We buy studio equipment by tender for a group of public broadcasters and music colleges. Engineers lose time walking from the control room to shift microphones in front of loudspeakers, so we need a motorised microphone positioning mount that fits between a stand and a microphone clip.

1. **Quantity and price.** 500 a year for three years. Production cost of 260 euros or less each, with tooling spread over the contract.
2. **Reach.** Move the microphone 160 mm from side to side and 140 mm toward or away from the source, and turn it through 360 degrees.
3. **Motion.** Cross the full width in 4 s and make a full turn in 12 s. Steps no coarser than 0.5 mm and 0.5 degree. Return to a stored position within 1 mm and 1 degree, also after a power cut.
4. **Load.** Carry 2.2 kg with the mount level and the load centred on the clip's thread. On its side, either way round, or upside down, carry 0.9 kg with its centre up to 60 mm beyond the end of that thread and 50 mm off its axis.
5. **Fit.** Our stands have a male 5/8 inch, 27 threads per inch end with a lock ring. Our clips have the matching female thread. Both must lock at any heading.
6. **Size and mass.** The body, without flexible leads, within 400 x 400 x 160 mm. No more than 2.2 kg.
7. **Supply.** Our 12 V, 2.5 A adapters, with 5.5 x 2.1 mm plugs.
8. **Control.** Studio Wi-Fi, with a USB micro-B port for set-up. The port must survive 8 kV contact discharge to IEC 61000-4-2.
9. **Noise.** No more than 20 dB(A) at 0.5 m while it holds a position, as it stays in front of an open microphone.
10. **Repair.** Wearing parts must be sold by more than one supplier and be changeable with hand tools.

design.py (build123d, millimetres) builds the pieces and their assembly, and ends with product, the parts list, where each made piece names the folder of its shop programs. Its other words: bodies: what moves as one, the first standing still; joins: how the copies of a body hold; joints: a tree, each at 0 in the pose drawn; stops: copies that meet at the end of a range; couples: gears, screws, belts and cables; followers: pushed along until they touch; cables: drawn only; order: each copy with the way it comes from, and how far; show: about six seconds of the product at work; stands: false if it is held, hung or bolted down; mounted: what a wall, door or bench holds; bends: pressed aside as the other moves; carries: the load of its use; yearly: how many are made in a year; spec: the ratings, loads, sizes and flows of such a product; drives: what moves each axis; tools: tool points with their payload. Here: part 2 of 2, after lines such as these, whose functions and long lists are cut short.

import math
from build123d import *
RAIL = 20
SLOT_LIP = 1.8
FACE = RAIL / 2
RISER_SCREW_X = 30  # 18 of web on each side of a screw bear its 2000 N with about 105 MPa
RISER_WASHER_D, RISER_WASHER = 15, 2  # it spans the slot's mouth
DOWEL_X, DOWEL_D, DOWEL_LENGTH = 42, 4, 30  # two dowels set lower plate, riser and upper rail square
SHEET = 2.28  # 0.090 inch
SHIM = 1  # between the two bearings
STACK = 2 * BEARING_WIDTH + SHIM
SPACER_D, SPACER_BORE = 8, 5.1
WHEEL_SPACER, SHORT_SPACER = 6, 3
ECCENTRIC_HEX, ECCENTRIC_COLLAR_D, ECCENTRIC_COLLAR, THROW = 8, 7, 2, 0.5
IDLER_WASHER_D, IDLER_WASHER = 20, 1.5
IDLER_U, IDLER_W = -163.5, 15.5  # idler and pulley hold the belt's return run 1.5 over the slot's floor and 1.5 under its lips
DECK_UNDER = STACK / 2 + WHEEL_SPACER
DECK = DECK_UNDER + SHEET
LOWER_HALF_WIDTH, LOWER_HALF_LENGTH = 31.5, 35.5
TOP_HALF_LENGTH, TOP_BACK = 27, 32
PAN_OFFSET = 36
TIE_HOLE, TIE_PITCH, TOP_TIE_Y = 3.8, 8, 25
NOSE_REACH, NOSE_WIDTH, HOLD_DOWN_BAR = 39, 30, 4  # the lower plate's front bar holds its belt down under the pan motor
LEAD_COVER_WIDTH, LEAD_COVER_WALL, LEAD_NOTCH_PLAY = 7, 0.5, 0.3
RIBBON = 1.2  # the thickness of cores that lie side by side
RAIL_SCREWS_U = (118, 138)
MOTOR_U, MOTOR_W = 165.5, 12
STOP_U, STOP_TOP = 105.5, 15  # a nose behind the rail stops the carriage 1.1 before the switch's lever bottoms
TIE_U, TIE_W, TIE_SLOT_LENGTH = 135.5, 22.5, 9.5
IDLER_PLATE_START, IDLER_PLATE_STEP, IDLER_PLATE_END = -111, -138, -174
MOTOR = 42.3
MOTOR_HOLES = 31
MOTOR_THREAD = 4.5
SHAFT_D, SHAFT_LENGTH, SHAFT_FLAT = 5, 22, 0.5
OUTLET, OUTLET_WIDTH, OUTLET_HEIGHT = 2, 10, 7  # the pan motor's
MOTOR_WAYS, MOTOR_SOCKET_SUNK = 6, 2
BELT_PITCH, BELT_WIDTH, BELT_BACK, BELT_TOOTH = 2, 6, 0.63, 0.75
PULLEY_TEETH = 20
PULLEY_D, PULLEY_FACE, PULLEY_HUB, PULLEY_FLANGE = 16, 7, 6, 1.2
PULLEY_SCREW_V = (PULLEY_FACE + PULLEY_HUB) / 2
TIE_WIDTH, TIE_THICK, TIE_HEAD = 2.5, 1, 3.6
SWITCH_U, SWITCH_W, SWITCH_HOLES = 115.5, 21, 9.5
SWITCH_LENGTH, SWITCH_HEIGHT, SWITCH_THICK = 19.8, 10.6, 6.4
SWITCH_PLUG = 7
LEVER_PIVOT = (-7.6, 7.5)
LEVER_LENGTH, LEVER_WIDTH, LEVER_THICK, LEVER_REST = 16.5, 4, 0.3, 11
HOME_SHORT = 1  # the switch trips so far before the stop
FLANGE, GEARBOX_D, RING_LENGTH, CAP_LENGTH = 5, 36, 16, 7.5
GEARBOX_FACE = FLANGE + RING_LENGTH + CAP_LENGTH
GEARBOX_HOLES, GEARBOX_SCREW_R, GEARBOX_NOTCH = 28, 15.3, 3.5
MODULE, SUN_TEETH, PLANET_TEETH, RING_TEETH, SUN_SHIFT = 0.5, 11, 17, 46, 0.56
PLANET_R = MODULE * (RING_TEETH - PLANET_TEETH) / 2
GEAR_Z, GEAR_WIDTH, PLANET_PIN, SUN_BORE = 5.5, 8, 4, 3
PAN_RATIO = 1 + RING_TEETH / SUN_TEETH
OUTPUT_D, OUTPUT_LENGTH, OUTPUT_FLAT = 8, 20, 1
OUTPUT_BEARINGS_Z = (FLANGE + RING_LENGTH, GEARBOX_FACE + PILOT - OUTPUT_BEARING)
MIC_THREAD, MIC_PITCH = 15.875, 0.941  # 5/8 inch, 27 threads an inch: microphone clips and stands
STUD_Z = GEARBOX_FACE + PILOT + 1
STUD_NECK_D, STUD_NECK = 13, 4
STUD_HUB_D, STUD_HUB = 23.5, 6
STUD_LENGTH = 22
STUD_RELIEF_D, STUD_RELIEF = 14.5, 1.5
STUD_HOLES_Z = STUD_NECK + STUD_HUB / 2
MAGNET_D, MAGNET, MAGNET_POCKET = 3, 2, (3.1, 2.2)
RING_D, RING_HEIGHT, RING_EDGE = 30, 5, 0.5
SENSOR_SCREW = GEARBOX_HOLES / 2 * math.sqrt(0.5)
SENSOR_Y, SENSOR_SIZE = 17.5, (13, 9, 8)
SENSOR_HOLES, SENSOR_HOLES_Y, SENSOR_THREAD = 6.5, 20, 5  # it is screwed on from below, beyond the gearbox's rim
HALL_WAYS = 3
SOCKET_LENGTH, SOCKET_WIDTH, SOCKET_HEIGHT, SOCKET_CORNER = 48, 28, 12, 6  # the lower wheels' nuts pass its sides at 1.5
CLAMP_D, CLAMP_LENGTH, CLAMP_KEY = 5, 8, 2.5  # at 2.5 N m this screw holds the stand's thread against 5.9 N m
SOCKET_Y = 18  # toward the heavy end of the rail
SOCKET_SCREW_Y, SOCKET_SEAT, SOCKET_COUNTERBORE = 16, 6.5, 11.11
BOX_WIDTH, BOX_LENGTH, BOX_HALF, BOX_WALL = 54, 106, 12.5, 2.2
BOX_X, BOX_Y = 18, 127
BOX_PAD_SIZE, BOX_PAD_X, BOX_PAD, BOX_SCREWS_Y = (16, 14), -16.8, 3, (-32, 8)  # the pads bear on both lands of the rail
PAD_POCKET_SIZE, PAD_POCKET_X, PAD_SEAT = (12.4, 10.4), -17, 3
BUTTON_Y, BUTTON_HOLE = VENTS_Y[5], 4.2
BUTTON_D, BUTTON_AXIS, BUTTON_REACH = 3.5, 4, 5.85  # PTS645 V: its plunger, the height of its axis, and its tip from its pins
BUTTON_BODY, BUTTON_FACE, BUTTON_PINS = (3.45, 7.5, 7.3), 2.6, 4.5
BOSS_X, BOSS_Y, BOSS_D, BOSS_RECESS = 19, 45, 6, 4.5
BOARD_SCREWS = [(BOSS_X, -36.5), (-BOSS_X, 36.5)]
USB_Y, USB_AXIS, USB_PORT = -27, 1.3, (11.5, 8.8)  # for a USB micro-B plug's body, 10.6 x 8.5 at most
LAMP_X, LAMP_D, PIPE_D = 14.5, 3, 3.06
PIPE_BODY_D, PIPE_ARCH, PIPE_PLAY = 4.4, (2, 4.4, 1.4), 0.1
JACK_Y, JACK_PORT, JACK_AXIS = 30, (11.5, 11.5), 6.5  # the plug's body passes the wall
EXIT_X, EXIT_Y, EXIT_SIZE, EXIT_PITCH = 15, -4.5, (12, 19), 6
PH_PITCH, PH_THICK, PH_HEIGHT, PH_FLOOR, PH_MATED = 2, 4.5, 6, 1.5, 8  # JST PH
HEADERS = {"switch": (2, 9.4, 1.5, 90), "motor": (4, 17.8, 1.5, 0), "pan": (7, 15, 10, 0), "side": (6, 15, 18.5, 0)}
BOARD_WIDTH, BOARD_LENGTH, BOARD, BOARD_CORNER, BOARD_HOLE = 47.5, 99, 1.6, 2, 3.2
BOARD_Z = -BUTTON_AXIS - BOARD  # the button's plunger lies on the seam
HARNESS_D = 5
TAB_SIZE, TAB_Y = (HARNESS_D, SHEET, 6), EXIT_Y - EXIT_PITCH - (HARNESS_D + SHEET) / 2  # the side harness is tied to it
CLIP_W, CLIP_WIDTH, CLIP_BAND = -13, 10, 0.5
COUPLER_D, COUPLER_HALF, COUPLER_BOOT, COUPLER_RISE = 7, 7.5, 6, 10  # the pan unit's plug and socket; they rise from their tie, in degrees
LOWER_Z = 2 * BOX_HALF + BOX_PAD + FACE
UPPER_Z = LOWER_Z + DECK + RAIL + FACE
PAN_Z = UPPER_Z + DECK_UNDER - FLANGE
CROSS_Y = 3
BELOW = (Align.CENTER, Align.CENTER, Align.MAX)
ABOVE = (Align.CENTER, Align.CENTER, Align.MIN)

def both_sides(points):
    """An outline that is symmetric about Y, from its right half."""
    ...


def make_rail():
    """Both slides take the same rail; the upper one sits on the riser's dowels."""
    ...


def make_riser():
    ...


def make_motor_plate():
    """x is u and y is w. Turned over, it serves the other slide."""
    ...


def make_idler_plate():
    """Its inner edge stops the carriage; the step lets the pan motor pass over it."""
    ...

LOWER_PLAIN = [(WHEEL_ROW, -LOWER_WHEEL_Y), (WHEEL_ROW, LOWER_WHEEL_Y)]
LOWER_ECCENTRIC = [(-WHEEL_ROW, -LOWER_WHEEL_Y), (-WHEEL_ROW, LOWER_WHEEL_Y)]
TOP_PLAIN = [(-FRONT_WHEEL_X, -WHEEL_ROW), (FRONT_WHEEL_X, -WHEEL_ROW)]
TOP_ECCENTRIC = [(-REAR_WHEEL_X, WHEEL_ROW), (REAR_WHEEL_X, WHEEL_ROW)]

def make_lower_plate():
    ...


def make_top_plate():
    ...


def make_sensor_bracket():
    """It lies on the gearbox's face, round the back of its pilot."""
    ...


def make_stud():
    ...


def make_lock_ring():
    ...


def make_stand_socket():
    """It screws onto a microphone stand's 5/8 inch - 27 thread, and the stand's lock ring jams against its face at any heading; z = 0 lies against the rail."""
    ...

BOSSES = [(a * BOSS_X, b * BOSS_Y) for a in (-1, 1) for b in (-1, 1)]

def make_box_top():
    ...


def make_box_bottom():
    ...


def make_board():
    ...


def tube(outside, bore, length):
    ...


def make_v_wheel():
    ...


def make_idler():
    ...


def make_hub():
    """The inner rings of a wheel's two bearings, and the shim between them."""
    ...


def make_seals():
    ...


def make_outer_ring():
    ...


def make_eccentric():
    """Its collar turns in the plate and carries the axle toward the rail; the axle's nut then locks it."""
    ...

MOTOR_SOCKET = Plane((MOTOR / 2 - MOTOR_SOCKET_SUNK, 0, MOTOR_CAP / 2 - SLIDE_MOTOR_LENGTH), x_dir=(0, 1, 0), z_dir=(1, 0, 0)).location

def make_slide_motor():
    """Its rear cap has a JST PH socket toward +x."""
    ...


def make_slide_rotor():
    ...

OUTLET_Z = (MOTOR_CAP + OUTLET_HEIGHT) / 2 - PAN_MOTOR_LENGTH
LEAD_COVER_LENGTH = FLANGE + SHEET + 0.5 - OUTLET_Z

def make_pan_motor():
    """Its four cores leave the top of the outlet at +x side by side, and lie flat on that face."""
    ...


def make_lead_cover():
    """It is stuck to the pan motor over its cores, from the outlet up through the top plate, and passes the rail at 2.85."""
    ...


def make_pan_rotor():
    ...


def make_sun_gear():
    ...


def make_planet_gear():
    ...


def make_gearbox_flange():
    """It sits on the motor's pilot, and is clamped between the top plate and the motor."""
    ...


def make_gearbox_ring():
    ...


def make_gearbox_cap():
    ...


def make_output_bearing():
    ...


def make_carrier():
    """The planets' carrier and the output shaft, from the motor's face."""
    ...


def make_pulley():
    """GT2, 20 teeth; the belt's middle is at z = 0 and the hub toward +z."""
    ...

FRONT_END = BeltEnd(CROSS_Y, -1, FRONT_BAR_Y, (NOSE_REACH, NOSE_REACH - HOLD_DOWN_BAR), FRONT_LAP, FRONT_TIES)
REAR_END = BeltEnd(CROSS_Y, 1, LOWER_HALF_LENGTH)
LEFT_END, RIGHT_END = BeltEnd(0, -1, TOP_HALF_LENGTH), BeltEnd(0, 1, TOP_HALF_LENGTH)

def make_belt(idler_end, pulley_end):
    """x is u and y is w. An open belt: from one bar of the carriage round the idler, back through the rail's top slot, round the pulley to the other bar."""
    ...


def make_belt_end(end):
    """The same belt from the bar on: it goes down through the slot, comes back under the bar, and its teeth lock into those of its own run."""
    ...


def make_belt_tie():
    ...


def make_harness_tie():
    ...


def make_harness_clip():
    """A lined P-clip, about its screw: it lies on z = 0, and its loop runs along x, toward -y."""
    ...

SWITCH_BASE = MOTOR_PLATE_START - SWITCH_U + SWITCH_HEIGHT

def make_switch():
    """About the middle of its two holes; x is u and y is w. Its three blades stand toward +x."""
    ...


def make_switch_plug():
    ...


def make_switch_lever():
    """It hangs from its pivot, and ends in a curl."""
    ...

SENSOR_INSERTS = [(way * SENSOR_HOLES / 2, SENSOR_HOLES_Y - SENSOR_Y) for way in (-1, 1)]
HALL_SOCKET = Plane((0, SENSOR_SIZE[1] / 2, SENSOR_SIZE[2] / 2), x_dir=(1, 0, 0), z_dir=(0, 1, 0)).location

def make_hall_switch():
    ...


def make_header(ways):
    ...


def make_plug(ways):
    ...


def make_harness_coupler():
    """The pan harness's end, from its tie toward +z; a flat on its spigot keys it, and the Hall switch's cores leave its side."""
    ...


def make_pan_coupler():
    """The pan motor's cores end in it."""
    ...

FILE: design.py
def make_jack():
    """For a 5.5 x 2.1 mm plug; its mouth is at x = 0 and faces +x."""
    with BuildPart() as jack:
        Box(14.4, 9, 11, align=(Align.MAX, Align.CENTER, Align.MIN))
        with BuildSketch(Plane.YZ), Locations((0, JACK_AXIS)):
            Circle(6.3 / 2)
            Circle(2 / 2, mode=Mode.SUBTRACT)
        extrude(amount=-9, mode=Mode.SUBTRACT)
    return jack.part


def make_button():
    """PTS645 V, between its two pins; its plunger points toward -x and ends flush with the box at its seam."""
    with BuildPart() as button:
        with Locations((-BUTTON_FACE, 0)):
            Box(*BUTTON_BODY, align=(Align.MIN, Align.CENTER, Align.MIN))
        with BuildSketch(Plane.YZ), Locations((0, BUTTON_AXIS)):
            Circle(BUTTON_D / 2)
        extrude(amount=-BUTTON_REACH)
    return button.part


def make_light_pipe():
    """It is pressed into the lid from inside, up to its shoulder at z = 0; its two feet straddle the lamp, so the board shuts it in."""
    drop = BOX_HALF - BOX_WALL - BOARD_Z - BOARD - PIPE_PLAY
    with BuildPart() as pipe:
        Cylinder(PIPE_D / 2, BOX_WALL + 0.6, align=ABOVE)
        fillet(pipe.edges().sort_by(Axis.Z)[-1], 0.6)
        Cylinder(PIPE_BODY_D / 2, drop, align=BELOW)
        with Locations((0, 0, -drop)):
            Box(*PIPE_ARCH, align=ABOVE, mode=Mode.SUBTRACT)
    return pipe.part


def make_dowel():
    with BuildPart() as dowel:
        Cylinder(DOWEL_D / 2, DOWEL_LENGTH, align=ABOVE)
        chamfer(dowel.edges().filter_by(GeomType.CIRCLE), DOWEL_D / 10)
    return dowel.part


def make_slot_nut():
    """It lies along x in a slot whose face is at z = 0; its rib centres it in the slot's neck."""
    half = [(3.8, -4.8), (4.9, -3.7), (4.9, -SLOT_LIP), (3, -SLOT_LIP), (3, -1)]
    with BuildPart() as nut:
        with BuildSketch(Plane.YZ):
            Polygon(*both_sides(half), align=None)
        extrude(amount=5, both=True)
        Hole(5 / 2)
    return nut.part


def screw(d, length, head_d, head, key, domed=True):
    with BuildPart() as part:
        with BuildSketch(Plane.XZ):
            with BuildLine():
                Polyline((key * 0.65, head), (0, head), (0, -length), (d * 0.4, -length), (d / 2, d / 10 - length), (d / 2, 0), (head_d / 2, 0), (head_d / 2, head * 0.15))
                if domed:
                    RadiusArc((head_d / 2, head * 0.15), (key * 0.65, head), -head_d * 0.55)
                else:
                    Polyline((head_d / 2, head * 0.15), (head_d / 2, head * 0.9), (head_d / 2 - head * 0.1, head), (key * 0.65, head))
            make_face()
        revolve()
        with BuildSketch(Plane.XY.offset(head)):
            RegularPolygon(key / 2, 6, major_radius=False)
        extrude(amount=-head * 0.6, mode=Mode.SUBTRACT)
    return part.part


def make_button_screw(d, length):
    return screw(d, length, 1.9 * d, 0.55 * d, {3: 2, 5: 3}[d])


def make_cap_screw(d, length):
    return screw(d, length, {2: 3.8, 2.5: 4.5, 3: 5.5}[d], d, d - 0.5, domed=False)


def make_tapping_screw(length):
    with BuildPart() as part:
        with BuildSketch(Plane.XZ):
            Polygon((0, -length), (0.3, -length), (1.45, 2.3 - length), (1.45, 0), (2.75, 0), (2.75, 1.3), (1.8, 2.4), (0, 2.4), align=None)
        revolve()
        with Locations((0, 0, 2.4)), PolarLocations(0, 2, angular_range=180):
            Box(3, 0.7, 1.4, align=BELOW, mode=Mode.SUBTRACT)
    return part.part


def make_set_screw(length, d=3, key=1.5):
    with BuildPart() as part:
        Cylinder(d / 2, length, align=BELOW)
        chamfer(part.edges().sort_by(Axis.Z)[0], 0.35)
        with BuildSketch():
            RegularPolygon(key / 2, 6, major_radius=False)
        extrude(amount=-2, mode=Mode.SUBTRACT)
    return part.part


def make_nut(d, across, height, collar=0):
    with BuildPart() as nut:
        with BuildSketch():
            RegularPolygon(across / 2, 6, major_radius=False)
        extrude(amount=height)
        with BuildSketch(Plane.XZ):
            Polygon((0, 0), (across / 2 - 0.05, 0), (across * 0.6, across / 14), (across * 0.6, height - across / 14), (across / 2 - 0.05, height), (0, height), align=None)
        revolve(mode=Mode.INTERSECT)
        if collar:
            with Locations((0, 0, height)):
                Cone(across * 0.47, across * 0.4, collar, align=ABOVE)
        Hole(d / 2)
    return nut.part


# ---------------------------------------------------------------- places
X, Y, Z = Vector(1, 0, 0), Vector(0, 1, 0), Vector(0, 0, 1)


def place(origin, z=Z, x=None):
    return Plane(origin, x_dir=x or (X if abs(z.X) < 0.5 else Y), z_dir=z).location


class Slide:
    """A rail's own directions, and where along it the carriage stands."""

    def __init__(self, origin, u, v, carriage, front, rear):
        self.origin, self.u, self.v, self.carriage, self.front, self.rear = Vector(origin), u, v, carriage, front, rear

    def at(self, u, v, w):
        return self.origin + self.u * u + self.v * v + Z * w

    def across(self, u, v, w, way=1):
        """For a round piece whose axis is v."""
        return place(self.at(u, v, w), self.v * way, self.u)

    def upright(self, u, v, w):
        """For a flat piece drawn in u and w."""
        return place(self.at(u, v, w), self.u.cross(Z), self.u)

    def outward(self, end):
        """For a belt's end and its ties."""
        return place(self.at(self.carriage, 0, 0), self.u.cross(Z) * end.way, self.u * end.way)


DEPTH = Slide((0, 0, LOWER_Z), Y, X, CROSS_Y, NOSE_REACH, LOWER_HALF_LENGTH)
SIDE = Slide((0, CROSS_Y, UPPER_Z), X, Y, 0, TOP_HALF_LENGTH, TOP_HALF_LENGTH)
SLIDES = (DEPTH, SIDE)
BACK = FACE + SHEET
SWITCH_V = BACK + SWITCH_THICK / 2
CROSS, TOP = Vector(0, CROSS_Y, LOWER_Z), SIDE.origin
PAN = Vector(0, CROSS_Y - PAN_OFFSET, PAN_Z)
BOX = Vector(BOX_X, BOX_Y, BOX_HALF)
BOARD_TOP = BOX + Z * (BOARD_Z + BOARD)
STUD = PAN + Z * STUD_Z
PLAIN_WHEELS = [CROSS + p for p in LOWER_PLAIN] + [TOP + p for p in TOP_PLAIN]
ECCENTRIC_WHEELS = [CROSS + p for p in LOWER_ECCENTRIC] + [TOP + p for p in TOP_ECCENTRIC]
WHEELS = PLAIN_WHEELS[:2] + ECCENTRIC_WHEELS[:2] + PLAIN_WHEELS[2:] + ECCENTRIC_WHEELS[2:]
HUBS = [place(p) for p in WHEELS] + [s.across(IDLER_U, 0, IDLER_W) for s in SLIDES]
BEARINGS = [hub * Pos(0, 0, z) for hub in HUBS for z in (SHIM / 2, -STACK / 2)]
BELT_ENDS = [(DEPTH, FRONT_END), (DEPTH, REAR_END), (SIDE, LEFT_END), (SIDE, RIGHT_END)]
SQUARE = [(a * MOTOR_HOLES / 2, b * MOTOR_HOLES / 2) for a in (-1, 1) for b in (-1, 1)]
RAIL_SCREWS = [(s, end * u) for s in SLIDES for end in (1, -1) for u in RAIL_SCREWS_U]
CLIP = (SIDE, RAIL_SCREWS_U[1])
SOCKET_SCREWS = [DEPTH.at(SOCKET_Y + way * SOCKET_SCREW_Y, 0, -FACE) for way in (-1, 1)]
BOX_SCREWS = [DEPTH.at(BOX_Y + y, 0, -FACE) for y in BOX_SCREWS_Y]
RISER_SCREWS = [SIDE.at(way * RISER_SCREW_X, 0, -FACE) for way in (-1, 1)]
PULLEYS = [s.across(MOTOR_U, 0, MOTOR_W) for s in SLIDES]
MOTORS = [place(s.at(MOTOR_U, BACK, MOTOR_W), -s.v, leads) for s, leads in zip(SLIDES, (-Y, -Z))]
ON_BOARD = {name: Location(BOARD_TOP + (x, y), (0, 0, turn)) for name, (_, x, y, turn) in HEADERS.items()}
COUPLER = place(TOP + (0, TOP_TIE_Y, DECK + HARNESS_D / 2), (-Y).rotate(Axis.X, -COUPLER_RISE))
PLANETS = [120 * k for k in range(3)]

if __name__ == "__main__":
    rail, motor_plate, idler_plate = make_rail(), make_motor_plate(), make_idler_plate()
    v_wheel, idler, bearing_hub, seals, outer_ring = make_v_wheel(), make_idler(), make_hub(), make_seals(), make_outer_ring()
    wheel_spacer, short_spacer, eccentric = tube(SPACER_D, SPACER_BORE, WHEEL_SPACER), tube(SPACER_D, SPACER_BORE, SHORT_SPACER), make_eccentric()
    idler_washer, riser_washer, dowel = tube(IDLER_WASHER_D, 5.3, IDLER_WASHER), tube(RISER_WASHER_D, 5.3, RISER_WASHER), make_dowel()
    slide_motor, slide_rotor, pulley = make_slide_motor(), make_slide_rotor(), make_pulley()
    planet, output_bearing = make_planet_gear(), make_output_bearing()
    switch, lever, switch_plug, motor_plug = make_switch(), make_switch_lever(), make_switch_plug(), make_plug(MOTOR_WAYS)
    belt_tie, harness_tie, slot_nut = make_belt_tie(), make_harness_tie(), make_slot_nut()
    axle, rail_screw = make_button_screw(5, 25), make_button_screw(5, 8)
    socket_screw, riser_screw, motor_screw = make_button_screw(5, 12), make_button_screw(5, 30), make_button_screw(3, 6)
    sensor_screw, gearbox_screw, bracket_screw = make_cap_screw(2, 6), make_cap_screw(2.5, 25), make_cap_screw(3, 6)
    flange_screw, case_screw, board_screw = make_button_screw(3, 10), make_tapping_screw(13), make_tapping_screw(9.5)
    switch_screw, pulley_screw, lock_nut = make_cap_screw(2, 10), make_set_screw(5), make_nut(5, 8, 3.7, 1.3)
    assembly = Compound(children=[
        *[place(s.origin, Z, s.u) * rail for s in SLIDES],  # Rail
        place(TOP - Z * RAIL) * make_riser(),  # Riser-1
        *[place(CROSS + (way * DOWEL_X, 0, DECK_UNDER + 0.3)) * dowel for way in (-1, 1)],  # Dowel
        *[s.upright(0, FACE + SHEET / 2, 0) * motor_plate for s in SLIDES],  # Motor plate
        *[s.upright(0, FACE + SHEET / 2, 0) * idler_plate for s in SLIDES],  # Idler plate
        place(CROSS + Z * (DECK - SHEET / 2)) * make_lower_plate(),  # Lower plate-1
        place(TOP + Z * (DECK - SHEET / 2)) * make_top_plate(),  # Top plate-1
        place(DEPTH.at(SOCKET_Y, 0, -FACE), -Z, Y) * make_stand_socket(),  # Stand socket-1
        *[hub * v_wheel for hub in HUBS[:8]],  # V-wheel
        *[hub * idler for hub in HUBS[8:]],  # Idler
        *[hub * bearing_hub for hub in HUBS[:8]],  # Wheel hub
        *[hub * seals for hub in HUBS[:8]],  # Wheel seals
        *[at * outer_ring for at in BEARINGS[:16]],  # Wheel ring
        *[hub * bearing_hub for hub in HUBS[8:]],  # Idler hub
        *[hub * seals for hub in HUBS[8:]],  # Idler seals
        *[at * outer_ring for at in BEARINGS[16:]],  # Idler ring
        *[place(p + Z * (DECK_UNDER - WHEEL_SPACER)) * wheel_spacer for p in PLAIN_WHEELS],  # Wheel spacer
        *[place(p + u * THROW + Z * (DECK_UNDER - WHEEL_SPACER), Z, u) * eccentric for p, u in zip(ECCENTRIC_WHEELS, (Y, Y, X, X))],  # Eccentric
        *[hub * Pos(0, 0, STACK / 2) * short_spacer for hub in HUBS[8:]],  # Short spacer
        *[place(p - Z * (RAIL + SHEET), -Z) * riser_washer for p in RISER_SCREWS],  # Riser washer
        *[hub * Pos(0, 0, FACE - IDLER_WASHER) * idler_washer for hub in HUBS[8:]],  # Idler washer
        *[hub * Pos(0, 0, DECK) * axle for hub in HUBS[:8]],  # Axle screw
        *[hub * Pos(0, 0, BACK) * axle for hub in HUBS[8:]],  # Axle screw
        *[hub * Location((0, 0, -STACK / 2), (180, 0, 0)) * lock_nut for hub in HUBS],  # Lock nut
        *[s.across(u, FACE, 0) * slot_nut for s, u in RAIL_SCREWS],  # Slot nut
        *[place(p, -Z, Y) * slot_nut for p in SOCKET_SCREWS + BOX_SCREWS],  # Slot nut
        *[place(p, -Z, X) * slot_nut for p in RISER_SCREWS],  # Slot nut
        *[s.across(u, BACK + 2 * CLIP_BAND * ((s, u) == CLIP), 0) * rail_screw for s, u in RAIL_SCREWS],  # Rail screw
        place(SIDE.at(CLIP[1], BACK, 0), Y, -X) * make_harness_clip(),  # Harness clip-1
        *[place(p - Z * SOCKET_SEAT, -Z) * socket_screw for p in SOCKET_SCREWS],  # Socket screw
        place(DEPTH.at(SOCKET_Y, MIC_THREAD / 2 + CLAMP_LENGTH, -FACE - SOCKET_HEIGHT / 2), X) * make_set_screw(CLAMP_LENGTH, CLAMP_D, CLAMP_KEY),  # Clamp screw-1
        *[place(p - Z * PAD_SEAT, -Z) * rail_screw for p in BOX_SCREWS],  # Box screw
        *[place(p - Z * (RAIL + SHEET + RISER_WASHER), -Z) * riser_screw for p in RISER_SCREWS],  # Riser screw
        *[at * slide_motor for at in MOTORS],  # Slide motor
        *[at * MOTOR_SOCKET * motor_plug for at in MOTORS],  # Motor plug
        *[s.across(MOTOR_U, BACK, MOTOR_W, -1) * slide_rotor for s in SLIDES],  # Slide rotor
        *[s.across(MOTOR_U + u, FACE, MOTOR_W + w, -1) * motor_screw for s in SLIDES for u, w in SQUARE],  # Motor screw
        *[place(PAN + p + Z * (FLANGE + SHEET)) * flange_screw for p in SQUARE],  # Flange screw
        *[place(PAN + (way * SENSOR_SCREW, SENSOR_SCREW, GEARBOX_FACE + SHEET)) * bracket_screw for way in (-1, 1)],  # Bracket screw
        *[at * pulley for at in PULLEYS],  # Pulley
        *[at * Location((0, 0, PULLEY_SCREW_V), turn) * Pos(0, 0, SHAFT_D / 2 - flat + 5) * pulley_screw for at in PULLEYS for turn, flat in (((0, 90, 0), SHAFT_FLAT), ((-90, 0, 0), 0))],  # Pulley screw
        DEPTH.upright(0, 0, 0) * make_belt(FRONT_END, REAR_END),  # Depth belt-1
        DEPTH.outward(FRONT_END) * make_belt_end(FRONT_END),  # Front belt end-1
        DEPTH.outward(REAR_END) * make_belt_end(REAR_END),  # Rear belt end-1
        SIDE.upright(0, 0, 0) * make_belt(LEFT_END, RIGHT_END),  # Side belt-1
        SIDE.outward(LEFT_END) * make_belt_end(LEFT_END),  # Left belt end-1
        SIDE.outward(RIGHT_END) * make_belt_end(RIGHT_END),  # Right belt end-1
        *[s.outward(end) * place(end.beneath(at, BELT_TOOTH / 2), end.along, -Z) * belt_tie for s, end in BELT_ENDS for at in end.ties],  # Belt tie
        *[s.upright(SWITCH_U, SWITCH_V, SWITCH_W) * switch for s in SLIDES],  # Home switch
        *[s.upright(SWITCH_U, SWITCH_V, SWITCH_W) * Location(LEVER_PIVOT, -LEVER_REST) * lever for s in SLIDES],  # Switch lever
        *[s.upright(SWITCH_U + SWITCH_BASE, SWITCH_V, SWITCH_W) * switch_plug for s in SLIDES],  # Switch plug
        *[s.across(SWITCH_U, BACK + SWITCH_THICK, SWITCH_W + way * SWITCH_HOLES / 2) * switch_screw for s in SLIDES for way in (-1, 1)],  # Switch screw
        place(PAN, Z, Y) * make_pan_motor(),  # Pan motor-1
        place(PAN + (0, MOTOR / 2, OUTLET_Z), Z, Y) * make_lead_cover(),  # Lead cover-1
        place(PAN) * make_pan_rotor(),  # Pan rotor-1
        place(PAN) * make_gearbox_flange(),  # Gearbox flange-1
        place(PAN + Z * FLANGE) * make_gearbox_ring(),  # Gearbox ring-1
        place(PAN + Z * (FLANGE + RING_LENGTH)) * make_gearbox_cap(),  # Gearbox cap-1
        *[place(PAN) * Rot(0, 0, 90 * k) * Pos(GEARBOX_SCREW_R, 0, GEARBOX_FACE - GEARBOX_NOTCH) * gearbox_screw for k in range(4)],  # Gearbox screw
        *[place(PAN + Z * z) * output_bearing for z in OUTPUT_BEARINGS_Z],  # Output bearing
        place(PAN + Z * GEAR_Z) * make_sun_gear(),  # Sun gear-1
        *[place(PAN) * Rot(0, 0, a) * Location((PLANET_R, 0, GEAR_Z), (0, 0, -a * RING_TEETH / PLANET_TEETH)) * planet for a in PLANETS],  # Planet gear
        place(PAN) * make_carrier(),  # Carrier-1
        place(STUD) * make_stud(),  # Stud-1
        place(STUD + (OUTPUT_D / 2 - OUTPUT_FLAT + 8, 0, STUD_HOLES_Z), X) * make_set_screw(8),  # Stud screw-1
        place(STUD + (0, STUD_HUB_D / 2 - MAGNET_POCKET[1], STUD_HOLES_Z), Y) * Cylinder(MAGNET_D / 2, MAGNET, align=ABOVE),  # Magnet-1
        place(STUD + Z * (STUD_NECK + STUD_HUB)) * make_lock_ring(),  # Lock ring-1
        place(PAN + Z * (GEARBOX_FACE + SHEET / 2)) * make_sensor_bracket(),  # Sensor bracket-1
        place(PAN + (0, SENSOR_Y, GEARBOX_FACE + SHEET)) * make_hall_switch(),  # Hall switch-1
        place(PAN + (0, SENSOR_Y, GEARBOX_FACE + SHEET)) * HALL_SOCKET * make_plug(HALL_WAYS),  # Hall plug-1
        *[place(PAN + (x, SENSOR_Y + y, GEARBOX_FACE), -Z) * sensor_screw for x, y in SENSOR_INSERTS],  # Sensor screw
        place(BOX) * make_box_top(),  # Box top-1
        place(BOX) * make_box_bottom(),  # Box bottom-1
        place(BOX + Z * BOARD_Z) * make_board(),  # Board-1
        *[place(BOX + (x, y, BOARD_Z), -Z) * board_screw for x, y in BOARD_SCREWS],  # Board screw
        *[place(BOX + (x, y, BOSS_RECESS - BOX_HALF), -Z) * case_screw for x, y in BOSSES],  # Case screw
        ON_BOARD["switch"] * make_header(HEADERS["switch"][0]),  # Two-way header-1
        ON_BOARD["motor"] * make_header(HEADERS["motor"][0]),  # Four-way header-1
        ON_BOARD["side"] * make_header(HEADERS["side"][0]),  # Six-way header-1
        ON_BOARD["pan"] * make_header(HEADERS["pan"][0]),  # Seven-way header-1
        ON_BOARD["switch"] * make_plug(HEADERS["switch"][0]),  # Two-way plug-1
        ON_BOARD["motor"] * make_plug(HEADERS["motor"][0]),  # Four-way plug-1
        ON_BOARD["side"] * make_plug(HEADERS["side"][0]),  # Six-way plug-1
        ON_BOARD["pan"] * make_plug(HEADERS["pan"][0]),  # Seven-way plug-1
        place(BOARD_TOP + (BOARD_WIDTH / 2, JACK_Y)) * make_jack(),  # Power jack-1
        place(BOARD_TOP + (BUTTON_FACE - BOARD_WIDTH / 2, BUTTON_Y)) * make_button(),  # Set-up button-1
        place(BOX + (LAMP_X, USB_Y, BOX_HALF - BOX_WALL)) * make_light_pipe(),  # Light pipe-1
        COUPLER * make_harness_coupler(),  # Harness coupler-1
        COUPLER * Pos(0, 0, COUPLER_BOOT + COUPLER_HALF) * make_pan_coupler(),  # Pan coupler-1
        place(DEPTH.at(TIE_U, FACE + (SHEET + HARNESS_D) / 2, TIE_W), Z, -Y) * harness_tie,  # Harness tie-1
        place(TOP + (0, TOP_TIE_Y, DECK_UNDER + (SHEET + HARNESS_D) / 2), -Y, X) * harness_tie,  # Harness tie-2
        place(BOX + (EXIT_X, TAB_Y + HARNESS_D / 2, BOX_HALF - BOX_WALL - TIE_HEAD / 2 - 0.1), Z, X) * harness_tie,  # Harness tie-3
    ])


# ---------------------------------------------------------------- product
def copies(name, *numbers):
    return [f"{name}-{n}" for n in numbers]


def span(name, first, last):
    return copies(name, *range(first, last + 1))


def tapped(d, pitch, start, end):
    return {"male": False, "d": d, "pitch": pitch, "from": list(start), "to": list(end)}


def made(folder, material, finish):
    return {"folder": folder, "material": material, "finish": finish}


def put(names, way, travel=30):
    return {"put": [names] if isinstance(names, str) else names, "from": list(way), "travel": travel}


def hinge(name, on, at, axis, **more):
    return {"name": name, "type": "hinge", "on": on, "moves": name, "at": list(at), "axis": list(axis), **more}


BLACK = "black anodised"
RUBBER = {"finish": "black rubber", "material": "rubber"}
STEEL = {"finish": "steel", "material": "steel"}
# Each slide has one open belt. Its run round the wheels and its two tied ends are the fixed and moving parts of that one length.
DEPTH_BELT = {"bought": "open timing belt GT2 x 6, glass cord, 725 long", **RUBBER}
SIDE_BELT = {"bought": "open timing belt GT2 x 6, glass cord, 735 long", **RUBBER}
WHEEL = "solid V-wheel 24 x 10.2, acetal, assembled on two sealed 625 bearings"
IDLER = "smooth belt idler 22 x 10.2, acetal, assembled on two sealed 625 bearings"
WAYS = {"Two-way": 2, "Four-way": 4, "Six-way": 6, "Seven-way": 7}
NYLON = {"finish": "white plastic", "material": "PA6"}
TIE = {"bought": "cable tie 2.5 x 100", "finish": "black plastic", "material": "PA6", "grams": 0.1}
STEPPER = "stepper motor NEMA 17 x 34, 1.8 deg, 0.84 A, 5.8 ohm, 0.28 N m, with PH socket"
GEARED = "stepper motor NEMA 17 with planetary gearbox 5.18:1, 0.84 A, 5.8 ohm, 1.2 N m"
MICROSWITCH = "lever microswitch, 20 x 10 x 6.4, 30 V 1 A, with blade terminals"
PIECES = {
    "Rail": made("rail", "aluminium 6063-T6", BLACK),
    "Riser": made("riser", "aluminium 6063-T6", BLACK),
    "Motor plate": made("motor_plate", "aluminium 6061-T6", BLACK),
    "Idler plate": made("idler_plate", "aluminium 6061-T6", BLACK),
    "Lower plate": made("lower_plate", "aluminium 6061-T6", BLACK),
    "Top plate": made("top_plate", "aluminium 6061-T6", BLACK),
    "Sensor bracket": made("sensor_bracket", "aluminium 6061-T6", BLACK),
    "Stand socket": {**made("stand_socket", "aluminium 6061-T6", BLACK),
                     "threads": [tapped(CLAMP_D, 0.8, (0, SOCKET_WIDTH / 2, SOCKET_HEIGHT / 2), (0, MIC_THREAD / 2, SOCKET_HEIGHT / 2))]},
    "Stud": {**made("stud", "aluminium 6061-T6", "aluminium"),
             "threads": [{"male": True, "d": MIC_THREAD, "pitch": MIC_PITCH, "from": [0, 0, STUD_NECK + STUD_HUB + STUD_RELIEF], "to": [0, 0, STUD_LENGTH]}]},
    "Lock ring": {**made("lock_ring", "aluminium 6061-T6", BLACK), "threads": [tapped(MIC_THREAD, MIC_PITCH, (0, 0, 0), (0, 0, RING_HEIGHT))]},
    "Box top": made("box_top", "ABS", "black plastic"),
    "Box bottom": made("box_bottom", "ABS", "black plastic"),
    "Board": made("board", "FR4", "green"),
    "Slide motor": {"bought": STEPPER, "finish": "black paint", "material": "steel", "grams": 190, "threads": [tapped(3, 0.5, (*p, 0), (*p, -MOTOR_THREAD)) for p in SQUARE]},
    "Slide rotor": {"bought": STEPPER, "finish": "steel", "material": "steel", "grams": 50},
    "Pan motor": {"bought": GEARED, "finish": "black paint", "material": "steel", "grams": 180, "threads": [tapped(3, 0.5, (*p, 0), (*p, -MOTOR_THREAD)) for p in SQUARE]},
    "Pan rotor": {"bought": GEARED, "finish": "steel", "material": "steel", "grams": 44},
    "Gearbox flange": {"bought": GEARED, "finish": "aluminium", "material": "aluminium", "grams": 20},
    "Gearbox ring": {"bought": GEARED, "finish": "nickel", "material": "steel", "grams": 72},
    "Gearbox cap": {"bought": GEARED, "finish": "aluminium", "material": "aluminium", "grams": 16,
                    "threads": [tapped(3, 0.5, (a * SENSOR_SCREW, b * SENSOR_SCREW, CAP_LENGTH), (a * SENSOR_SCREW, b * SENSOR_SCREW, CAP_LENGTH - 6)) for a in (-1, 1) for b in (-1, 1)]},
    "Gearbox screw": {"bought": GEARED, "finish": "blackened steel", "material": "steel", "grams": 1},
    "Output bearing": {"bought": GEARED, "finish": "blackened steel", "material": "steel", "grams": 4},
    "Sun gear": {"bought": GEARED, "finish": "steel", "material": "steel", "grams": 1.3},
    "Planet gear": {"bought": GEARED, "finish": "steel", "material": "steel", "grams": 2.6},
    "Carrier": {"bought": GEARED, "finish": "steel", "material": "steel", "grams": 25},
    "Pulley": {"bought": "timing pulley GT2, 20 teeth, 5 mm bore", "finish": "aluminium", "material": "aluminium", "grams": 5,
               "threads": [tapped(3, 0.5, way * PULLEY_D / 2 + Z * PULLEY_SCREW_V, way * SHAFT_D / 2 + Z * PULLEY_SCREW_V) for way in (X, Y)]},
    "Depth belt": {**DEPTH_BELT, "grams": 6},
    "Front belt end": {**DEPTH_BELT, "grams": 0.2},
    "Rear belt end": {**DEPTH_BELT, "grams": 0.2},
    "Side belt": {**SIDE_BELT, "grams": 6},
    "Left belt end": {**SIDE_BELT, "grams": 0.2},
    "Right belt end": {**SIDE_BELT, "grams": 0.2},
    "V-wheel": {"bought": WHEEL, "finish": "black plastic", "material": "acetal (POM)", "grams": 3.2},
    "Wheel hub": {"bought": WHEEL, **STEEL, "grams": 3.1},
    "Wheel ring": {"bought": WHEEL, **STEEL, "grams": 1.9},
    "Wheel seals": {"bought": WHEEL, "finish": "black rubber", "material": "steel", "grams": 3},
    "Idler": {"bought": IDLER, "finish": "black plastic", "material": "acetal (POM)", "grams": 1.3},
    "Idler hub": {"bought": IDLER, **STEEL, "grams": 3.1},
    "Idler ring": {"bought": IDLER, **STEEL, "grams": 1.9},
    "Idler seals": {"bought": IDLER, "finish": "black rubber", "material": "steel", "grams": 3},
    "Wheel spacer": {"bought": "aluminium spacer for M5, 8 x 6", "finish": "aluminium", "material": "aluminium", "grams": 0.5},
    "Short spacer": {"bought": "aluminium spacer for M5, 8 x 3", "finish": "aluminium", "material": "aluminium", "grams": 0.25},
    "Eccentric": {"bought": "eccentric spacer for M5, 6 high, 8 across flats", "finish": "stainless steel", "material": "stainless steel", "grams": 1.9},
    "Dowel": {"bought": "ISO2338 4x30"},
    "Idler washer": {"bought": "fender washer M5 x 20 x 1.5", "finish": "blackened steel", "material": "steel", "grams": 3.4},
    "Riser washer": {"bought": "thick washer DIN 7349 M5, 15 x 2", "finish": "blackened steel", "material": "steel", "grams": 2.4},
    "Slot nut": {"bought": "slot nut M5 for 6 mm slot, with spring ball", "finish": "zinc steel", "material": "steel", "grams": 2, "threads": [tapped(5, 0.8, (0, 0, -1), (0, 0, -4.8))]},
    "Axle screw": {"bought": "ISO7380 M5x25", "finish": "blackened steel"},
    "Rail screw": {"bought": "ISO7380 M5x8", "finish": "blackened steel"},
    "Box screw": {"bought": "ISO7380 M5x8", "finish": "blackened steel"},
    "Socket screw": {"bought": "ISO7380 M5x12", "finish": "blackened steel"},
    "Riser screw": {"bought": "ISO7380 M5x30", "finish": "blackened steel"},
    "Motor screw": {"bought": "ISO7380 M3x6", "finish": "blackened steel"},
    "Flange screw": {"bought": "ISO7380 M3x10", "finish": "blackened steel"},
    "Bracket screw": {"bought": "ISO4762 M3x6", "finish": "stainless steel"},
    "Switch screw": {"bought": "ISO4762 M2x10", "finish": "stainless steel"},
    "Sensor screw": {"bought": "ISO4762 M2x6"},
    "Pulley screw": {"bought": "ISO4026 M3x5", "finish": "blackened steel"},
    "Stud screw": {"bought": "ISO4026 M3x8", "finish": "blackened steel"},
    "Clamp screw": {"bought": "set screw M5 x 8 with brass tip", "finish": "blackened steel", "material": "steel", "grams": 1,
                    "threads": [{"male": True, "d": CLAMP_D, "pitch": 0.8, "from": [0, 0, 0], "to": [0, 0, -CLAMP_LENGTH]}]},
    "Case screw": {"bought": "TAPPING 2.9x13"},
    "Board screw": {"bought": "TAPPING 2.9x9.5"},
    "Lock nut": {"bought": "nylon-insert nut DIN 985 M5", "finish": "zinc steel", "material": "steel", "grams": 1.3, "threads": [tapped(5, 0.8, (0, 0, 0), (0, 0, 5))]},
    "Magnet": {"bought": "MAGNET 3x2"},
    "Home switch": {"bought": MICROSWITCH, "finish": "black plastic", "material": "PBT", "grams": 2.5},
    "Switch lever": {"bought": MICROSWITCH, "finish": "stainless steel", "material": "stainless steel", "grams": 0.2},
    "Switch plug": {"bought": "push-on plug for a microswitch's 2.8 mm blades", "finish": "black plastic", "material": "PA6", "grams": 1},
    "Hall switch": {"bought": "Hall switch 3.3 V, open drain, in a housing with two M2 inserts and a 3-way PH socket", "finish": "black plastic", "material": "PBT", "grams": 1,
                    "threads": [tapped(2, 0.4, (*p, 0), (*p, SENSOR_THREAD)) for p in SENSOR_INSERTS]},
    **{f"{name} header": {"bought": f"JST PH header B{ways}B-PH-K, 2 A", **NYLON, "grams": 0.07 * ways} for name, ways in WAYS.items()},
    **{f"{name} plug": {"bought": f"JST PH plug PHR-{ways}, 2 A", **NYLON, "grams": 0.07 * ways} for name, ways in WAYS.items()},
    "Motor plug": {"bought": f"JST PH plug PHR-{MOTOR_WAYS}, 2 A", **NYLON, "grams": 0.4},
    "Hall plug": {"bought": f"JST PH plug PHR-{HALL_WAYS}, 2 A", **NYLON, "grams": 0.2},
    "Harness coupler": {"bought": "overmoulded in-line socket, small e-bike type, 4 poles, keyed, 2 A, with a side outlet for three cores", "finish": "black rubber", "material": "TPU", "grams": 1.5},
    "Pan coupler": {"bought": "overmoulded in-line plug, small e-bike type, 4 poles, keyed, 2 A", "finish": "black rubber", "material": "TPU", "grams": 1},
    "Power jack": {"bought": "DC jack 5.5 x 2.1 for boards, 24 V 5 A", "finish": "black plastic", "material": "PBT", "grams": 2},
    "Set-up button": {"bought": "tactile switch PTS645VL58-2, right angle, 12 V 50 mA", "finish": "black plastic", "material": "PBT", "grams": 0.6},

    "Light pipe": {"bought": "press-fit light pipe 3 x 17, with shoulder and feet", "finish": "clear", "material": "PC", "grams": 0.3},
    "Lead cover": {"bought": "self-adhesive flat wire cover 7 x 2", "finish": "black plastic", "material": "PVC", "grams": 0.2},
    "Belt tie": TIE,
    "Harness tie": TIE,
    "Harness clip": {"bought": "P-clip 5 mm, rubber-lined steel, for M5", "finish": "blackened steel", "material": "steel", "grams": 2},
}


def turning(kind, n):
    """What turns of a wheel or an idler; its hub stands still."""
    return [f"{'V-wheel' if kind == 'Wheel' else kind}-{n}", f"{kind} seals-{n}", *span(f"{kind} ring", 2 * n - 1, 2 * n)]


WHEEL_SPACERS = ["Wheel spacer-1", "Wheel spacer-2", "Eccentric-1", "Eccentric-2", "Wheel spacer-3", "Wheel spacer-4", "Eccentric-3", "Eccentric-4"]


def axles(first, last):
    """What stands still on these wheels' axles."""
    return [c for n in range(first, last + 1) for c in (f"Axle screw-{n}", WHEEL_SPACERS[n - 1], f"Wheel hub-{n}", f"Lock nut-{n}")]


GEARBOX = ["Pan motor-1", "Gearbox flange-1", "Gearbox ring-1", "Gearbox cap-1", *span("Gearbox screw", 1, 4), *span("Output bearing", 1, 2)]
ENDS = ["Front belt end-1", "Rear belt end-1", "Left belt end-1", "Right belt end-1"]
BODIES = {
    "base": ["Rail-1"],
    "cross": ["Lower plate-1", *axles(1, 4), "Riser-1", *span("Dowel", 1, 2), *span("Riser screw", 1, 2), *span("Riser washer", 1, 2), "Rail-2", *span("Slot nut", 5, 8),
              *span("Slot nut", 13, 14), *span("Rail screw", 5, 8), "Harness clip-1", "Short spacer-2",
              "Motor plate-2", "Slide motor-2", "Motor plug-2", *span("Motor screw", 5, 8), "Home switch-2", "Switch plug-2", *span("Switch screw", 3, 4),
              "Idler plate-2", "Axle screw-10", "Idler washer-2", "Idler hub-2", "Lock nut-10", "Side belt-1", *ENDS[:2], *span("Belt tie", 1, 4)],
    "top": ["Top plate-1", *axles(5, 8), *GEARBOX, "Lead cover-1", *span("Flange screw", 1, 4), "Sensor bracket-1", *span("Bracket screw", 1, 2), "Hall switch-1",
            *span("Sensor screw", 1, 2), "Harness tie-2", "Harness coupler-1", "Pan coupler-1", "Hall plug-1", *ENDS[2:], *span("Belt tie", 5, 8)],
    "pan": ["Carrier-1", "Stud-1", "Stud screw-1", "Magnet-1", "Lock ring-1"],
    "pan rotor": ["Pan rotor-1", "Sun gear-1"],
    **{f"planet {n}": [f"Planet gear-{n}"] for n in (1, 2, 3)},
    **{f"wheel {n}": turning("Wheel", n) for n in range(1, 9)},
}
JOINTS = [
    hinge("pan", "top", STUD, Z, range=[-180, 180]),
    hinge("pan rotor", "top", PAN, Z),
    *[hinge(f"planet {n}", "pan", PAN + (X * PLANET_R).rotate(Axis.Z, a) + Z * (GEAR_Z + GEAR_WIDTH / 2), Z) for n, a in enumerate(PLANETS, 1)],
    *[hinge(f"wheel {n}", "cross" if n <= 4 else "top", p, Z) for n, p in enumerate(WHEELS, 1)],
]
COUPLES = [
    {"follows": "pan rotor", "drive": "pan", "ratio": PAN_RATIO, "between": ["Sun gear-1", "Carrier-1"], "unit": True},
    *[{"follows": f"planet {n}", "drive": "pan", "ratio": -RING_TEETH / PLANET_TEETH, "between": [f"Planet gear-{n}", "Carrier-1"], "unit": True} for n in (1, 2, 3)],
]
HOMES, FOLLOWERS, STOPS, DRIVES = {}, [], [], []
# At the front stop the depth belt rises from the hold-down bar at 0.28 a mm and passes 1.8 under the pan motor; the riser stands between its ends.
BENDS = [["Depth belt-1", c] for c in ("Riser-1", "Pan motor-1", "Pan rotor-1")]
# A slide motor holds 0.28 N m with 0.84 A in both coils, 1.19 A together. The drivers' microsteps give 1 A together: 0.235 N m, or 37 N on a radius of 6.37,
# and some four fifths of that at 50 mm/s. Upright, 0.9 kg and the top carriage ask 14 N and 3 N of drag.
for n, (name, s, frame, carriage, deck) in enumerate((("depth", DEPTH, "base", "cross", "Lower plate-1"), ("side", SIDE, "cross", "top", "Top plate-1")), 1):
    spin, belt_copy, ends = Z.cross(s.u), f"{name.title()} belt-1", ENDS[2 * n - 2:2 * n]
    BODIES[f"{name} rotor"] = [f"Slide rotor-{n}", f"Pulley-{n}", *span("Pulley screw", 2 * n - 1, 2 * n)]
    BODIES[f"{name} idler"] = turning("Idler", n)
    BODIES[f"{name} lever"] = [f"Switch lever-{n}"]
    # From the idler plate to the motor plate's nose: 142 and 162.5, of which the controller uses 140 and 160.
    far, near = IDLER_PLATE_START + s.front - s.carriage, STOP_U - s.rear - s.carriage
    HOMES[name] = near - HOME_SHORT
    JOINTS.insert(n - 1, {"name": name, "type": "slide", "on": frame, "moves": carriage, "at": list(s.at(s.carriage, 0, 0)), "axis": list(s.u), "range": [far, near]})
    STOPS += [{"joint": name, "at": far, "between": [deck, f"Idler plate-{n}"]}, {"joint": name, "at": near, "between": [deck, f"Motor plate-{n}"]}]
    BENDS += [[belt_copy, c] for c in (deck, *ends, *span("Belt tie", 4 * n - 3, 4 * n))]
    COUPLES += [{"follows": f"wheel {k}", "drive": name, "between": [f"V-wheel-{k}", f"Rail-{n}"], "friction": True} for k in range(4 * n - 3, 4 * n + 1)]
    JOINTS += [hinge(f"{name} rotor", frame, s.at(MOTOR_U, BACK, MOTOR_W), spin), hinge(f"{name} idler", frame, s.at(IDLER_U, 0, IDLER_W), spin),
               hinge(f"{name} lever", frame, s.at(SWITCH_U + LEVER_PIVOT[0], SWITCH_V, SWITCH_W + LEVER_PIVOT[1]), -spin, range=[0, LEVER_REST + 3])]
    # The motor turns the pulley, and the belt, tied to the carriage at both ends, pulls it 40 mm a turn.
    COUPLES += [{"follows": f"{name} rotor", "drive": name, "ratio": 360 / (PULLEY_TEETH * BELT_PITCH), "between": [f"Pulley-{n}", ends[1]], "belt": belt_copy},
                {"follows": f"{name} idler", "drive": f"{name} rotor", "between": [f"Idler-{n}", f"Pulley-{n}"], "belt": belt_copy}]
    FOLLOWERS += [{"joint": f"{name} lever", "between": [f"Switch lever-{n}", deck], "toward": -1}]
    DRIVES += [{"joint": name, "by": [f"Slide motor-{n}", f"Slide rotor-{n}"], "rated": 28, "peak": 33, "speed": 50, "brake": False}]
DRIVES += [{"joint": "pan", "by": ["Pan motor-1", "Pan rotor-1"], "rated": 0.8, "peak": 0.9, "speed": 36, "brake": False}]  # 0.25 N m / 1.19 x 5.18 x 0.9 holds 0.98


def wheel_steps(first, last):
    return [step for n in range(first, last + 1) for step in (put(f"Axle screw-{n}", Z), put(WHEEL_SPACERS[n - 1], -Z), put([*turning("Wheel", n), f"Wheel hub-{n}"], -Z),
                                                              put(f"Lock nut-{n}", -Z))]


def motor_end(n, s):
    return {"group": f"motor end {n}", "steps": [
        put(f"Motor plate-{n}", Z), put([f"Slide motor-{n}", f"Slide rotor-{n}"], s.v), put(span("Motor screw", 4 * n - 3, 4 * n), -s.v),
        put(f"Pulley-{n}", -s.v), put(f"Pulley screw-{2 * n - 1}", s.u), put(f"Pulley screw-{2 * n}", s.v.cross(s.u)),
        put([f"Home switch-{n}", f"Switch lever-{n}"], s.v), put(span("Switch screw", 2 * n - 1, 2 * n), s.v)]}


def idler_end(n, s):
    return {"group": f"idler end {n}", "steps": [
        put(f"Idler plate-{n}", Z), put(f"Axle screw-{n + 8}", s.v), put(f"Idler washer-{n}", -s.v), put(f"Short spacer-{n}", -s.v),
        put([*turning("Idler", n), f"Idler hub-{n}"], -s.v), put(f"Lock nut-{n + 8}", -s.v)]}


def end_steps(n, s):
    return [put(span("Slot nut", 4 * n - 3, 4 * n - 2), s.u, 45), put(span("Slot nut", 4 * n - 1, 4 * n), -s.u, 45),
            put(f"@motor end {n}", s.v, 40), put(f"@idler end {n}", s.v, 40), *[put("Harness clip-1", s.v)] * (s is SIDE),
            put(span("Rail screw", 4 * n - 3, 4 * n), s.v)]


# The M2 and M3 screws, set screws among them, go in with threadlocker. The clamp screw goes in dry, as it is turned at each set-up.
# Rail and riser screws take 2 N m, the box's screws 0.5.
# The end plates stand flush with the rail's underside; the idler plate is drawn outward to tension its belt before its screws are tightened.
ORDER = [
    *[group(n, s) for n, s in enumerate(SLIDES, 1) for group in (motor_end, idler_end)],
    {"group": "stud", "steps": [put("Stud-1", Z), put("Magnet-1", Y)]},
    {"group": "sensor", "steps": [put("Sensor bracket-1", Z), put("Hall switch-1", Z), put(span("Sensor screw", 1, 2), -Z)]},
    {"group": "pan drive", "steps": [put([*GEARBOX, "Pan rotor-1", "Sun gear-1", *span("Planet gear", 1, 3), "Carrier-1"], Z), put("Lead cover-1", Y)]},
    # The coupler goes up through the gearbox's hole ahead of it.
    # The gearbox comes screwed to its motor at the flange's corners. With the shaft up, those screws come out, and the flange screws take their place at 0.5 N m.
    {"group": "top carriage", "steps": [
        put("Top plate-1", Z), *wheel_steps(5, 8), put("@pan drive", -Z, 60), put(span("Flange screw", 1, 4), Z),
        put("@sensor", Z), put(span("Bracket screw", 1, 2), Z), put("@stud", Z), put("Stud screw-1", X), put("Lock ring-1", Z)]},
    {"group": "lower carriage", "steps": [put("Lower plate-1", Z), *wheel_steps(1, 4)]},
    {"group": "riser", "steps": [put("Riser-1", Z), put(span("Dowel", 1, 2), Z, 40)]},
    # The cross is built on its back: the nuts are set in the open slot and stay there by their balls, and the dowels guide each piece down.
    {"group": "cross", "steps": [
        put("Rail-2", Z), put("Slot nut-13", -X, 130), put("Slot nut-14", X, 130), put("@riser", -Z), put("@lower carriage", -Z),
        put(span("Riser washer", 1, 2), -Z), put(span("Riser screw", 1, 2), -Z, 40)]},
    put("Rail-1", Z), put(span("Slot nut", 9, 12), Y, 175), put("Stand socket-1", -Z), put(span("Socket screw", 1, 2), -Z, 40), put("Clamp screw-1", X),
    put("Box top-1", -Z), put(span("Box screw", 1, 2), -Z), put("Light pipe-1", -Z),
    # The leads pass the lid's opening, plugs and all, and hang out 70 below it. They are plugged in with the board held in the open, and fold into the box as service loops.
    {"put": ["Harness tie-3"], "in_place": "tied"},
    {"group": "board", "steps": [put("Board-1", Z), put([f"{name} header-1" for name in WAYS], Z), put("Power jack-1", Z), put("Set-up button-1", Z),
                                 put([f"{name} plug-1" for name in WAYS], Z)]},
    put("@board", -Z), put(span("Board screw", 1, 2), -Z), put("Box bottom-1", -Z), put(span("Case screw", 1, 4), -Z),
    put("@cross", -Y, 200), *end_steps(1, DEPTH),
    {"put": ["Depth belt-1", *ENDS[:2]], "in_place": "threaded"}, {"put": span("Belt tie", 1, 4), "in_place": "tied"},
    put("@top carriage", -X, 200), *end_steps(2, SIDE),
    {"put": ["Side belt-1", *ENDS[2:]], "in_place": "threaded"}, {"put": span("Belt tie", 5, 8), "in_place": "tied"},
    put("Motor plug-1", -Y, 8), put("Motor plug-2", -Z, 8), put("Switch plug-1", Y, 6), put("Switch plug-2", X, 6), put("Hall plug-1", Y, 8),
    {"group": "coupler", "steps": [put("Pan coupler-1", Z), put("Harness coupler-1", -COUPLER.z_axis.direction, 8)]},
    put("@coupler", Z), {"put": span("Harness tie", 1, 2), "in_place": "tied"},
]


def cable(d, *through):
    return {"d": d, "finish": "black rubber", "through": [[body, list(Vector(point)), list(Vector(way).normalized())] for body, point, way in through]}


PLUGS = {name: at.position + Z * PH_MATED for name, at in ON_BOARD.items()}
MOTOR_PLUGS = [(at * MOTOR_SOCKET * Pos(0, 0, PH_MATED)).position for at in MOTORS]
SIDE_EXIT, PAN_EXIT, DEPTH_EXIT = (BOX + (EXIT_X, EXIT_Y + k * EXIT_PITCH, BOX_HALF) for k in (-1, 0, 1))
SWITCH_PLUG_U = SWITCH_U + SWITCH_BASE + SWITCH_PLUG / 2
SIDE_FORK = SIDE.at(CLIP[1] - CLIP_WIDTH / 2, BACK + HARNESS_D / 2 + 1, CLIP_W)
PAN_FORK, COUPLER_WAY = (COUPLER * Pos(0, 0, COUPLER_BOOT + 2 * COUPLER_HALF)).position, COUPLER.z_axis.direction
PAN_LEAD = PAN + (0, MOTOR / 2 + (OUTLET - LEAD_COVER_WALL) / 2, OUTLET_Z)
HALL_FORK = (COUPLER * Pos(0, COUPLER_D / 2, COUPLER_BOOT + 2)).position
HALL_LEAD = PAN + (0, SENSOR_Y + SENSOR_SIZE[1] / 2 + PH_MATED, GEARBOX_FACE + SHEET + SENSOR_SIZE[2] / 2)
CABLES = [
    cable(2.5, ("base", PLUGS["motor"], Z), ("base", DEPTH_EXIT + X * 3, Z), ("base", MOTOR_PLUGS[0] + (-1, -9, -9), Z), ("base", MOTOR_PLUGS[0], Y)),
    cable(1.8, ("base", PLUGS["switch"], Z), ("base", DEPTH_EXIT - X * 3.5, Z), ("base", DEPTH.at(SWITCH_PLUG_U + 1, BACK + SWITCH_THICK + 10, SWITCH_W - 9), (-0.1, -0.3, 1)),
          ("base", DEPTH.at(SWITCH_PLUG_U, BACK + SWITCH_THICK, SWITCH_W), -X)),
    cable(RIBBON, ("base", PLUGS["side"], Z), ("base", PLUGS["side"] + (-4.5, 0, 4.5), -X), ("base", BOX + (-10, 4, 7), -Y), ("base", SIDE_EXIT - (5, 0, 10.5), (1, 0, -0.1)),
          ("base", SIDE_EXIT - Z * 6, Z)),  # the side harness's service loop
    cable(RIBBON, ("base", PLUGS["pan"], Z), ("base", PLUGS["pan"] + (-4.5, 0, 4.5), -X), ("base", BOX + (-6, 3, 7), -Y), ("base", PAN_EXIT - (5, 0, 8.5), (1, 0, -0.1)),
          ("base", PAN_EXIT - Z * 4, Z)),  # the pan harness's service loop
    cable(HARNESS_D, ("base", SIDE_EXIT - Z * 6, Z), ("base", SIDE_EXIT - Z * 2, Z), ("base", SIDE_EXIT + (17, -2, 15), (1, -0.2, 0)), ("base", (77, 110, 44), (1, 0.1, 0.5)),
          ("cross", (124, 120, 79), (1, 0.1, 0.55)), ("cross", (170, 104, 78), (0.4, -0.8, -0.5)), ("cross", SIDE_FORK + (36, 26, -14), (0, -1, 0)),
          ("cross", SIDE_FORK + X * CLIP_WIDTH, -X), ("cross", SIDE_FORK, -X)),
    cable(1.8, ("cross", SIDE_FORK, -X), ("cross", SIDE_FORK + (-8, 2, 8), Z), ("cross", SIDE.at(SWITCH_PLUG_U, SWITCH_V, SWITCH_W - SWITCH_LENGTH / 2), Z)),
    cable(2.5, ("cross", SIDE_FORK, -X), ("cross", SIDE_FORK + (-11, 12, -3), (0, 1, -0.3)), ("cross", MOTOR_PLUGS[1] - (30, 0, 7), (1, 0, -0.15)),
          ("cross", MOTOR_PLUGS[1] - (9, 0, 9), X), ("cross", MOTOR_PLUGS[1], Z)),
    cable(HARNESS_D, ("base", PAN_EXIT - Z * 4, Z), ("base", PAN_EXIT, Z), ("base", DEPTH.at(TIE_U, BACK + HARNESS_D / 2, TIE_W), Z),
          ("base", (-5, 140, 118), (-0.45, 0.1, 1)), ("base", (-19, 124, 167), (0.1, -0.9, 0.4)), ("top", (-1, 77, 137), (0.25, -0.45, -1)),
          ("top", (1, 52, 106), (0, -1, -0.8)), ("top", (COUPLER * Pos(0, 0, -TIE_WIDTH)).position, COUPLER_WAY)),
    cable(RIBBON, ("top", PAN_LEAD, Z), ("top", PAN_LEAD + Z * LEAD_COVER_LENGTH, Z), ("top", PAN_LEAD + (0, 5, LEAD_COVER_LENGTH + 5), Y), ("top", PAN_FORK - Z * 0.6, -COUPLER_WAY)),
    cable(1.8, ("top", HALL_FORK, COUPLER_WAY.rotate(Axis.X, -90)), ("top", HALL_LEAD + (0, 16.8, -5.9), (0, -0.76, 0.65)), ("top", HALL_LEAD, -Y)),
]

product = {
    "name": "Robotic microphone mount",
    "yearly": 500,
    "pieces": PIECES,
    "bodies": BODIES,
    "joins": [*[[dowel, "Riser-1", "press"] for dowel in span("Dowel", 1, 2)], ["Light pipe-1", "Box top-1", "press"],
              ["Magnet-1", "Stud-1", "glue"], ["Lead cover-1", "Pan motor-1", "glue"], ["Power jack-1", "Board-1", "solder"], ["Set-up button-1", "Board-1", "solder"],
              *[[f"{name} header-1", "Board-1", "solder"] for name in WAYS],
              # The plugs are pushed in by hand, and held by their contacts and friction ramps
              *[[f"{name} plug-1", f"{name} header-1", "press"] for name in WAYS], ["Pan coupler-1", "Harness coupler-1", "press"], ["Hall plug-1", "Hall switch-1", "press"],
              *[[f"{plug}-{n}", f"{socket}-{n}", "press"] for plug, socket in (("Motor plug", "Slide motor"), ("Switch plug", "Home switch")) for n in (1, 2)],
              ["Harness tie-1", "Motor plate-1", "tie"], ["Harness tie-2", "Top plate-1", "tie"], ["Harness tie-3", "Box top-1", "tie"],  # each a closed loop round a bar or tab
              ["Harness tie-2", "Harness coupler-1", "tie"],
              *[[f"Belt tie-{k + 1}", ENDS[k // 2], "tie"] for k in range(8)],
              *[[end, "Lower plate-1" if k < 2 else "Top plate-1", "tie"] for k, end in enumerate(ENDS)]],  # looped round the plate's bar
    "joints": JOINTS,
    "couples": COUPLES,
    "followers": FOLLOWERS,
    "stops": STOPS,
    "bends": BENDS,
    "drives": DRIVES,
    "tools": [{"on": "Stud-1", "at": list(STUD + Z * STUD_LENGTH), "payload_kg": 2.2}],
    # Supply: 12 V 2.5 A from a wall adapter, by jack J1 and fuse F1. Pulling its plug cuts all drives; there is no stop button and no brake.
    # The drivers hold through a reset of the controller. Without the supply an upright slide runs down, so it is driven to its low end before it is unplugged.
    # 12 V rail, 1.7 A in all: chopper drivers A1 to A3, which bear 1.5 A and are set to a peak of 1 A a coil; the plugs bear 2 A.
    # 3.3 V rail: regulator U2, 1 A, for the Wi-Fi controller U1, the drivers' inputs and the Hall switch.
    # depth: motor on A1 by plug J3, home switch on U1.40 by plug J6, each on a short lead with a plug at both ends.
    # side: motor on A2, home switch on U1.41, both by plug J4 and the braided loop from the box's tab to the clip on the upper motor plate, and a plug each.
    # pan: motor on A3, Hall switch on U1.42, both by plug J5 and the braided loop from the tie on the lower motor plate; then the motor by the coupler on the top plate,
    # and the Hall switch by its own plug.
    # USB: socket J2, data only; the TVS array U3 clamps both lines to ground ahead of their series resistors.
    # The home switches are wired on their break contacts, so that a broken lead reads as home and stops the slide.
    "cables": CABLES,
    "order": ORDER,
    "show": [{"move": HOMES, "seconds": 1.6},
             {"move": {"depth": -60, "side": -40, "pan": 90}, "seconds": 2.6}, {"move": {"side": -75, "pan": 15}, "seconds": 2.1},
             {"move": {"depth": 0, "side": 0, "pan": 0}, "seconds": 1.5}],
    "carries": [{"on": ["Stud-1"], "newtons": 22}],
    "stands": False,
    "mounted": ["Stand socket-1"],
    "spec": {"size": [375, 375, 146], "grams": 1900, "volts": 12, "watts": 30,
             "mates": [["Motor plate-1", "NEMA 17"], ["Motor plate-2", "NEMA 17"], ["Top plate-1", "NEMA 17"]],
             "loads": [{"on": "Stud-1", "newtons": 22, "way": [0, 0, -1], "at": list(STUD + Z * STUD_LENGTH)},  # 2.2 kg, level
                       {"on": "Stud-1", "newtons": 9, "way": [-1, 0, 0], "at": list(STUD + Z * (STUD_LENGTH + 60))}]},  # 0.9 kg on its clip, upper slide upright
}
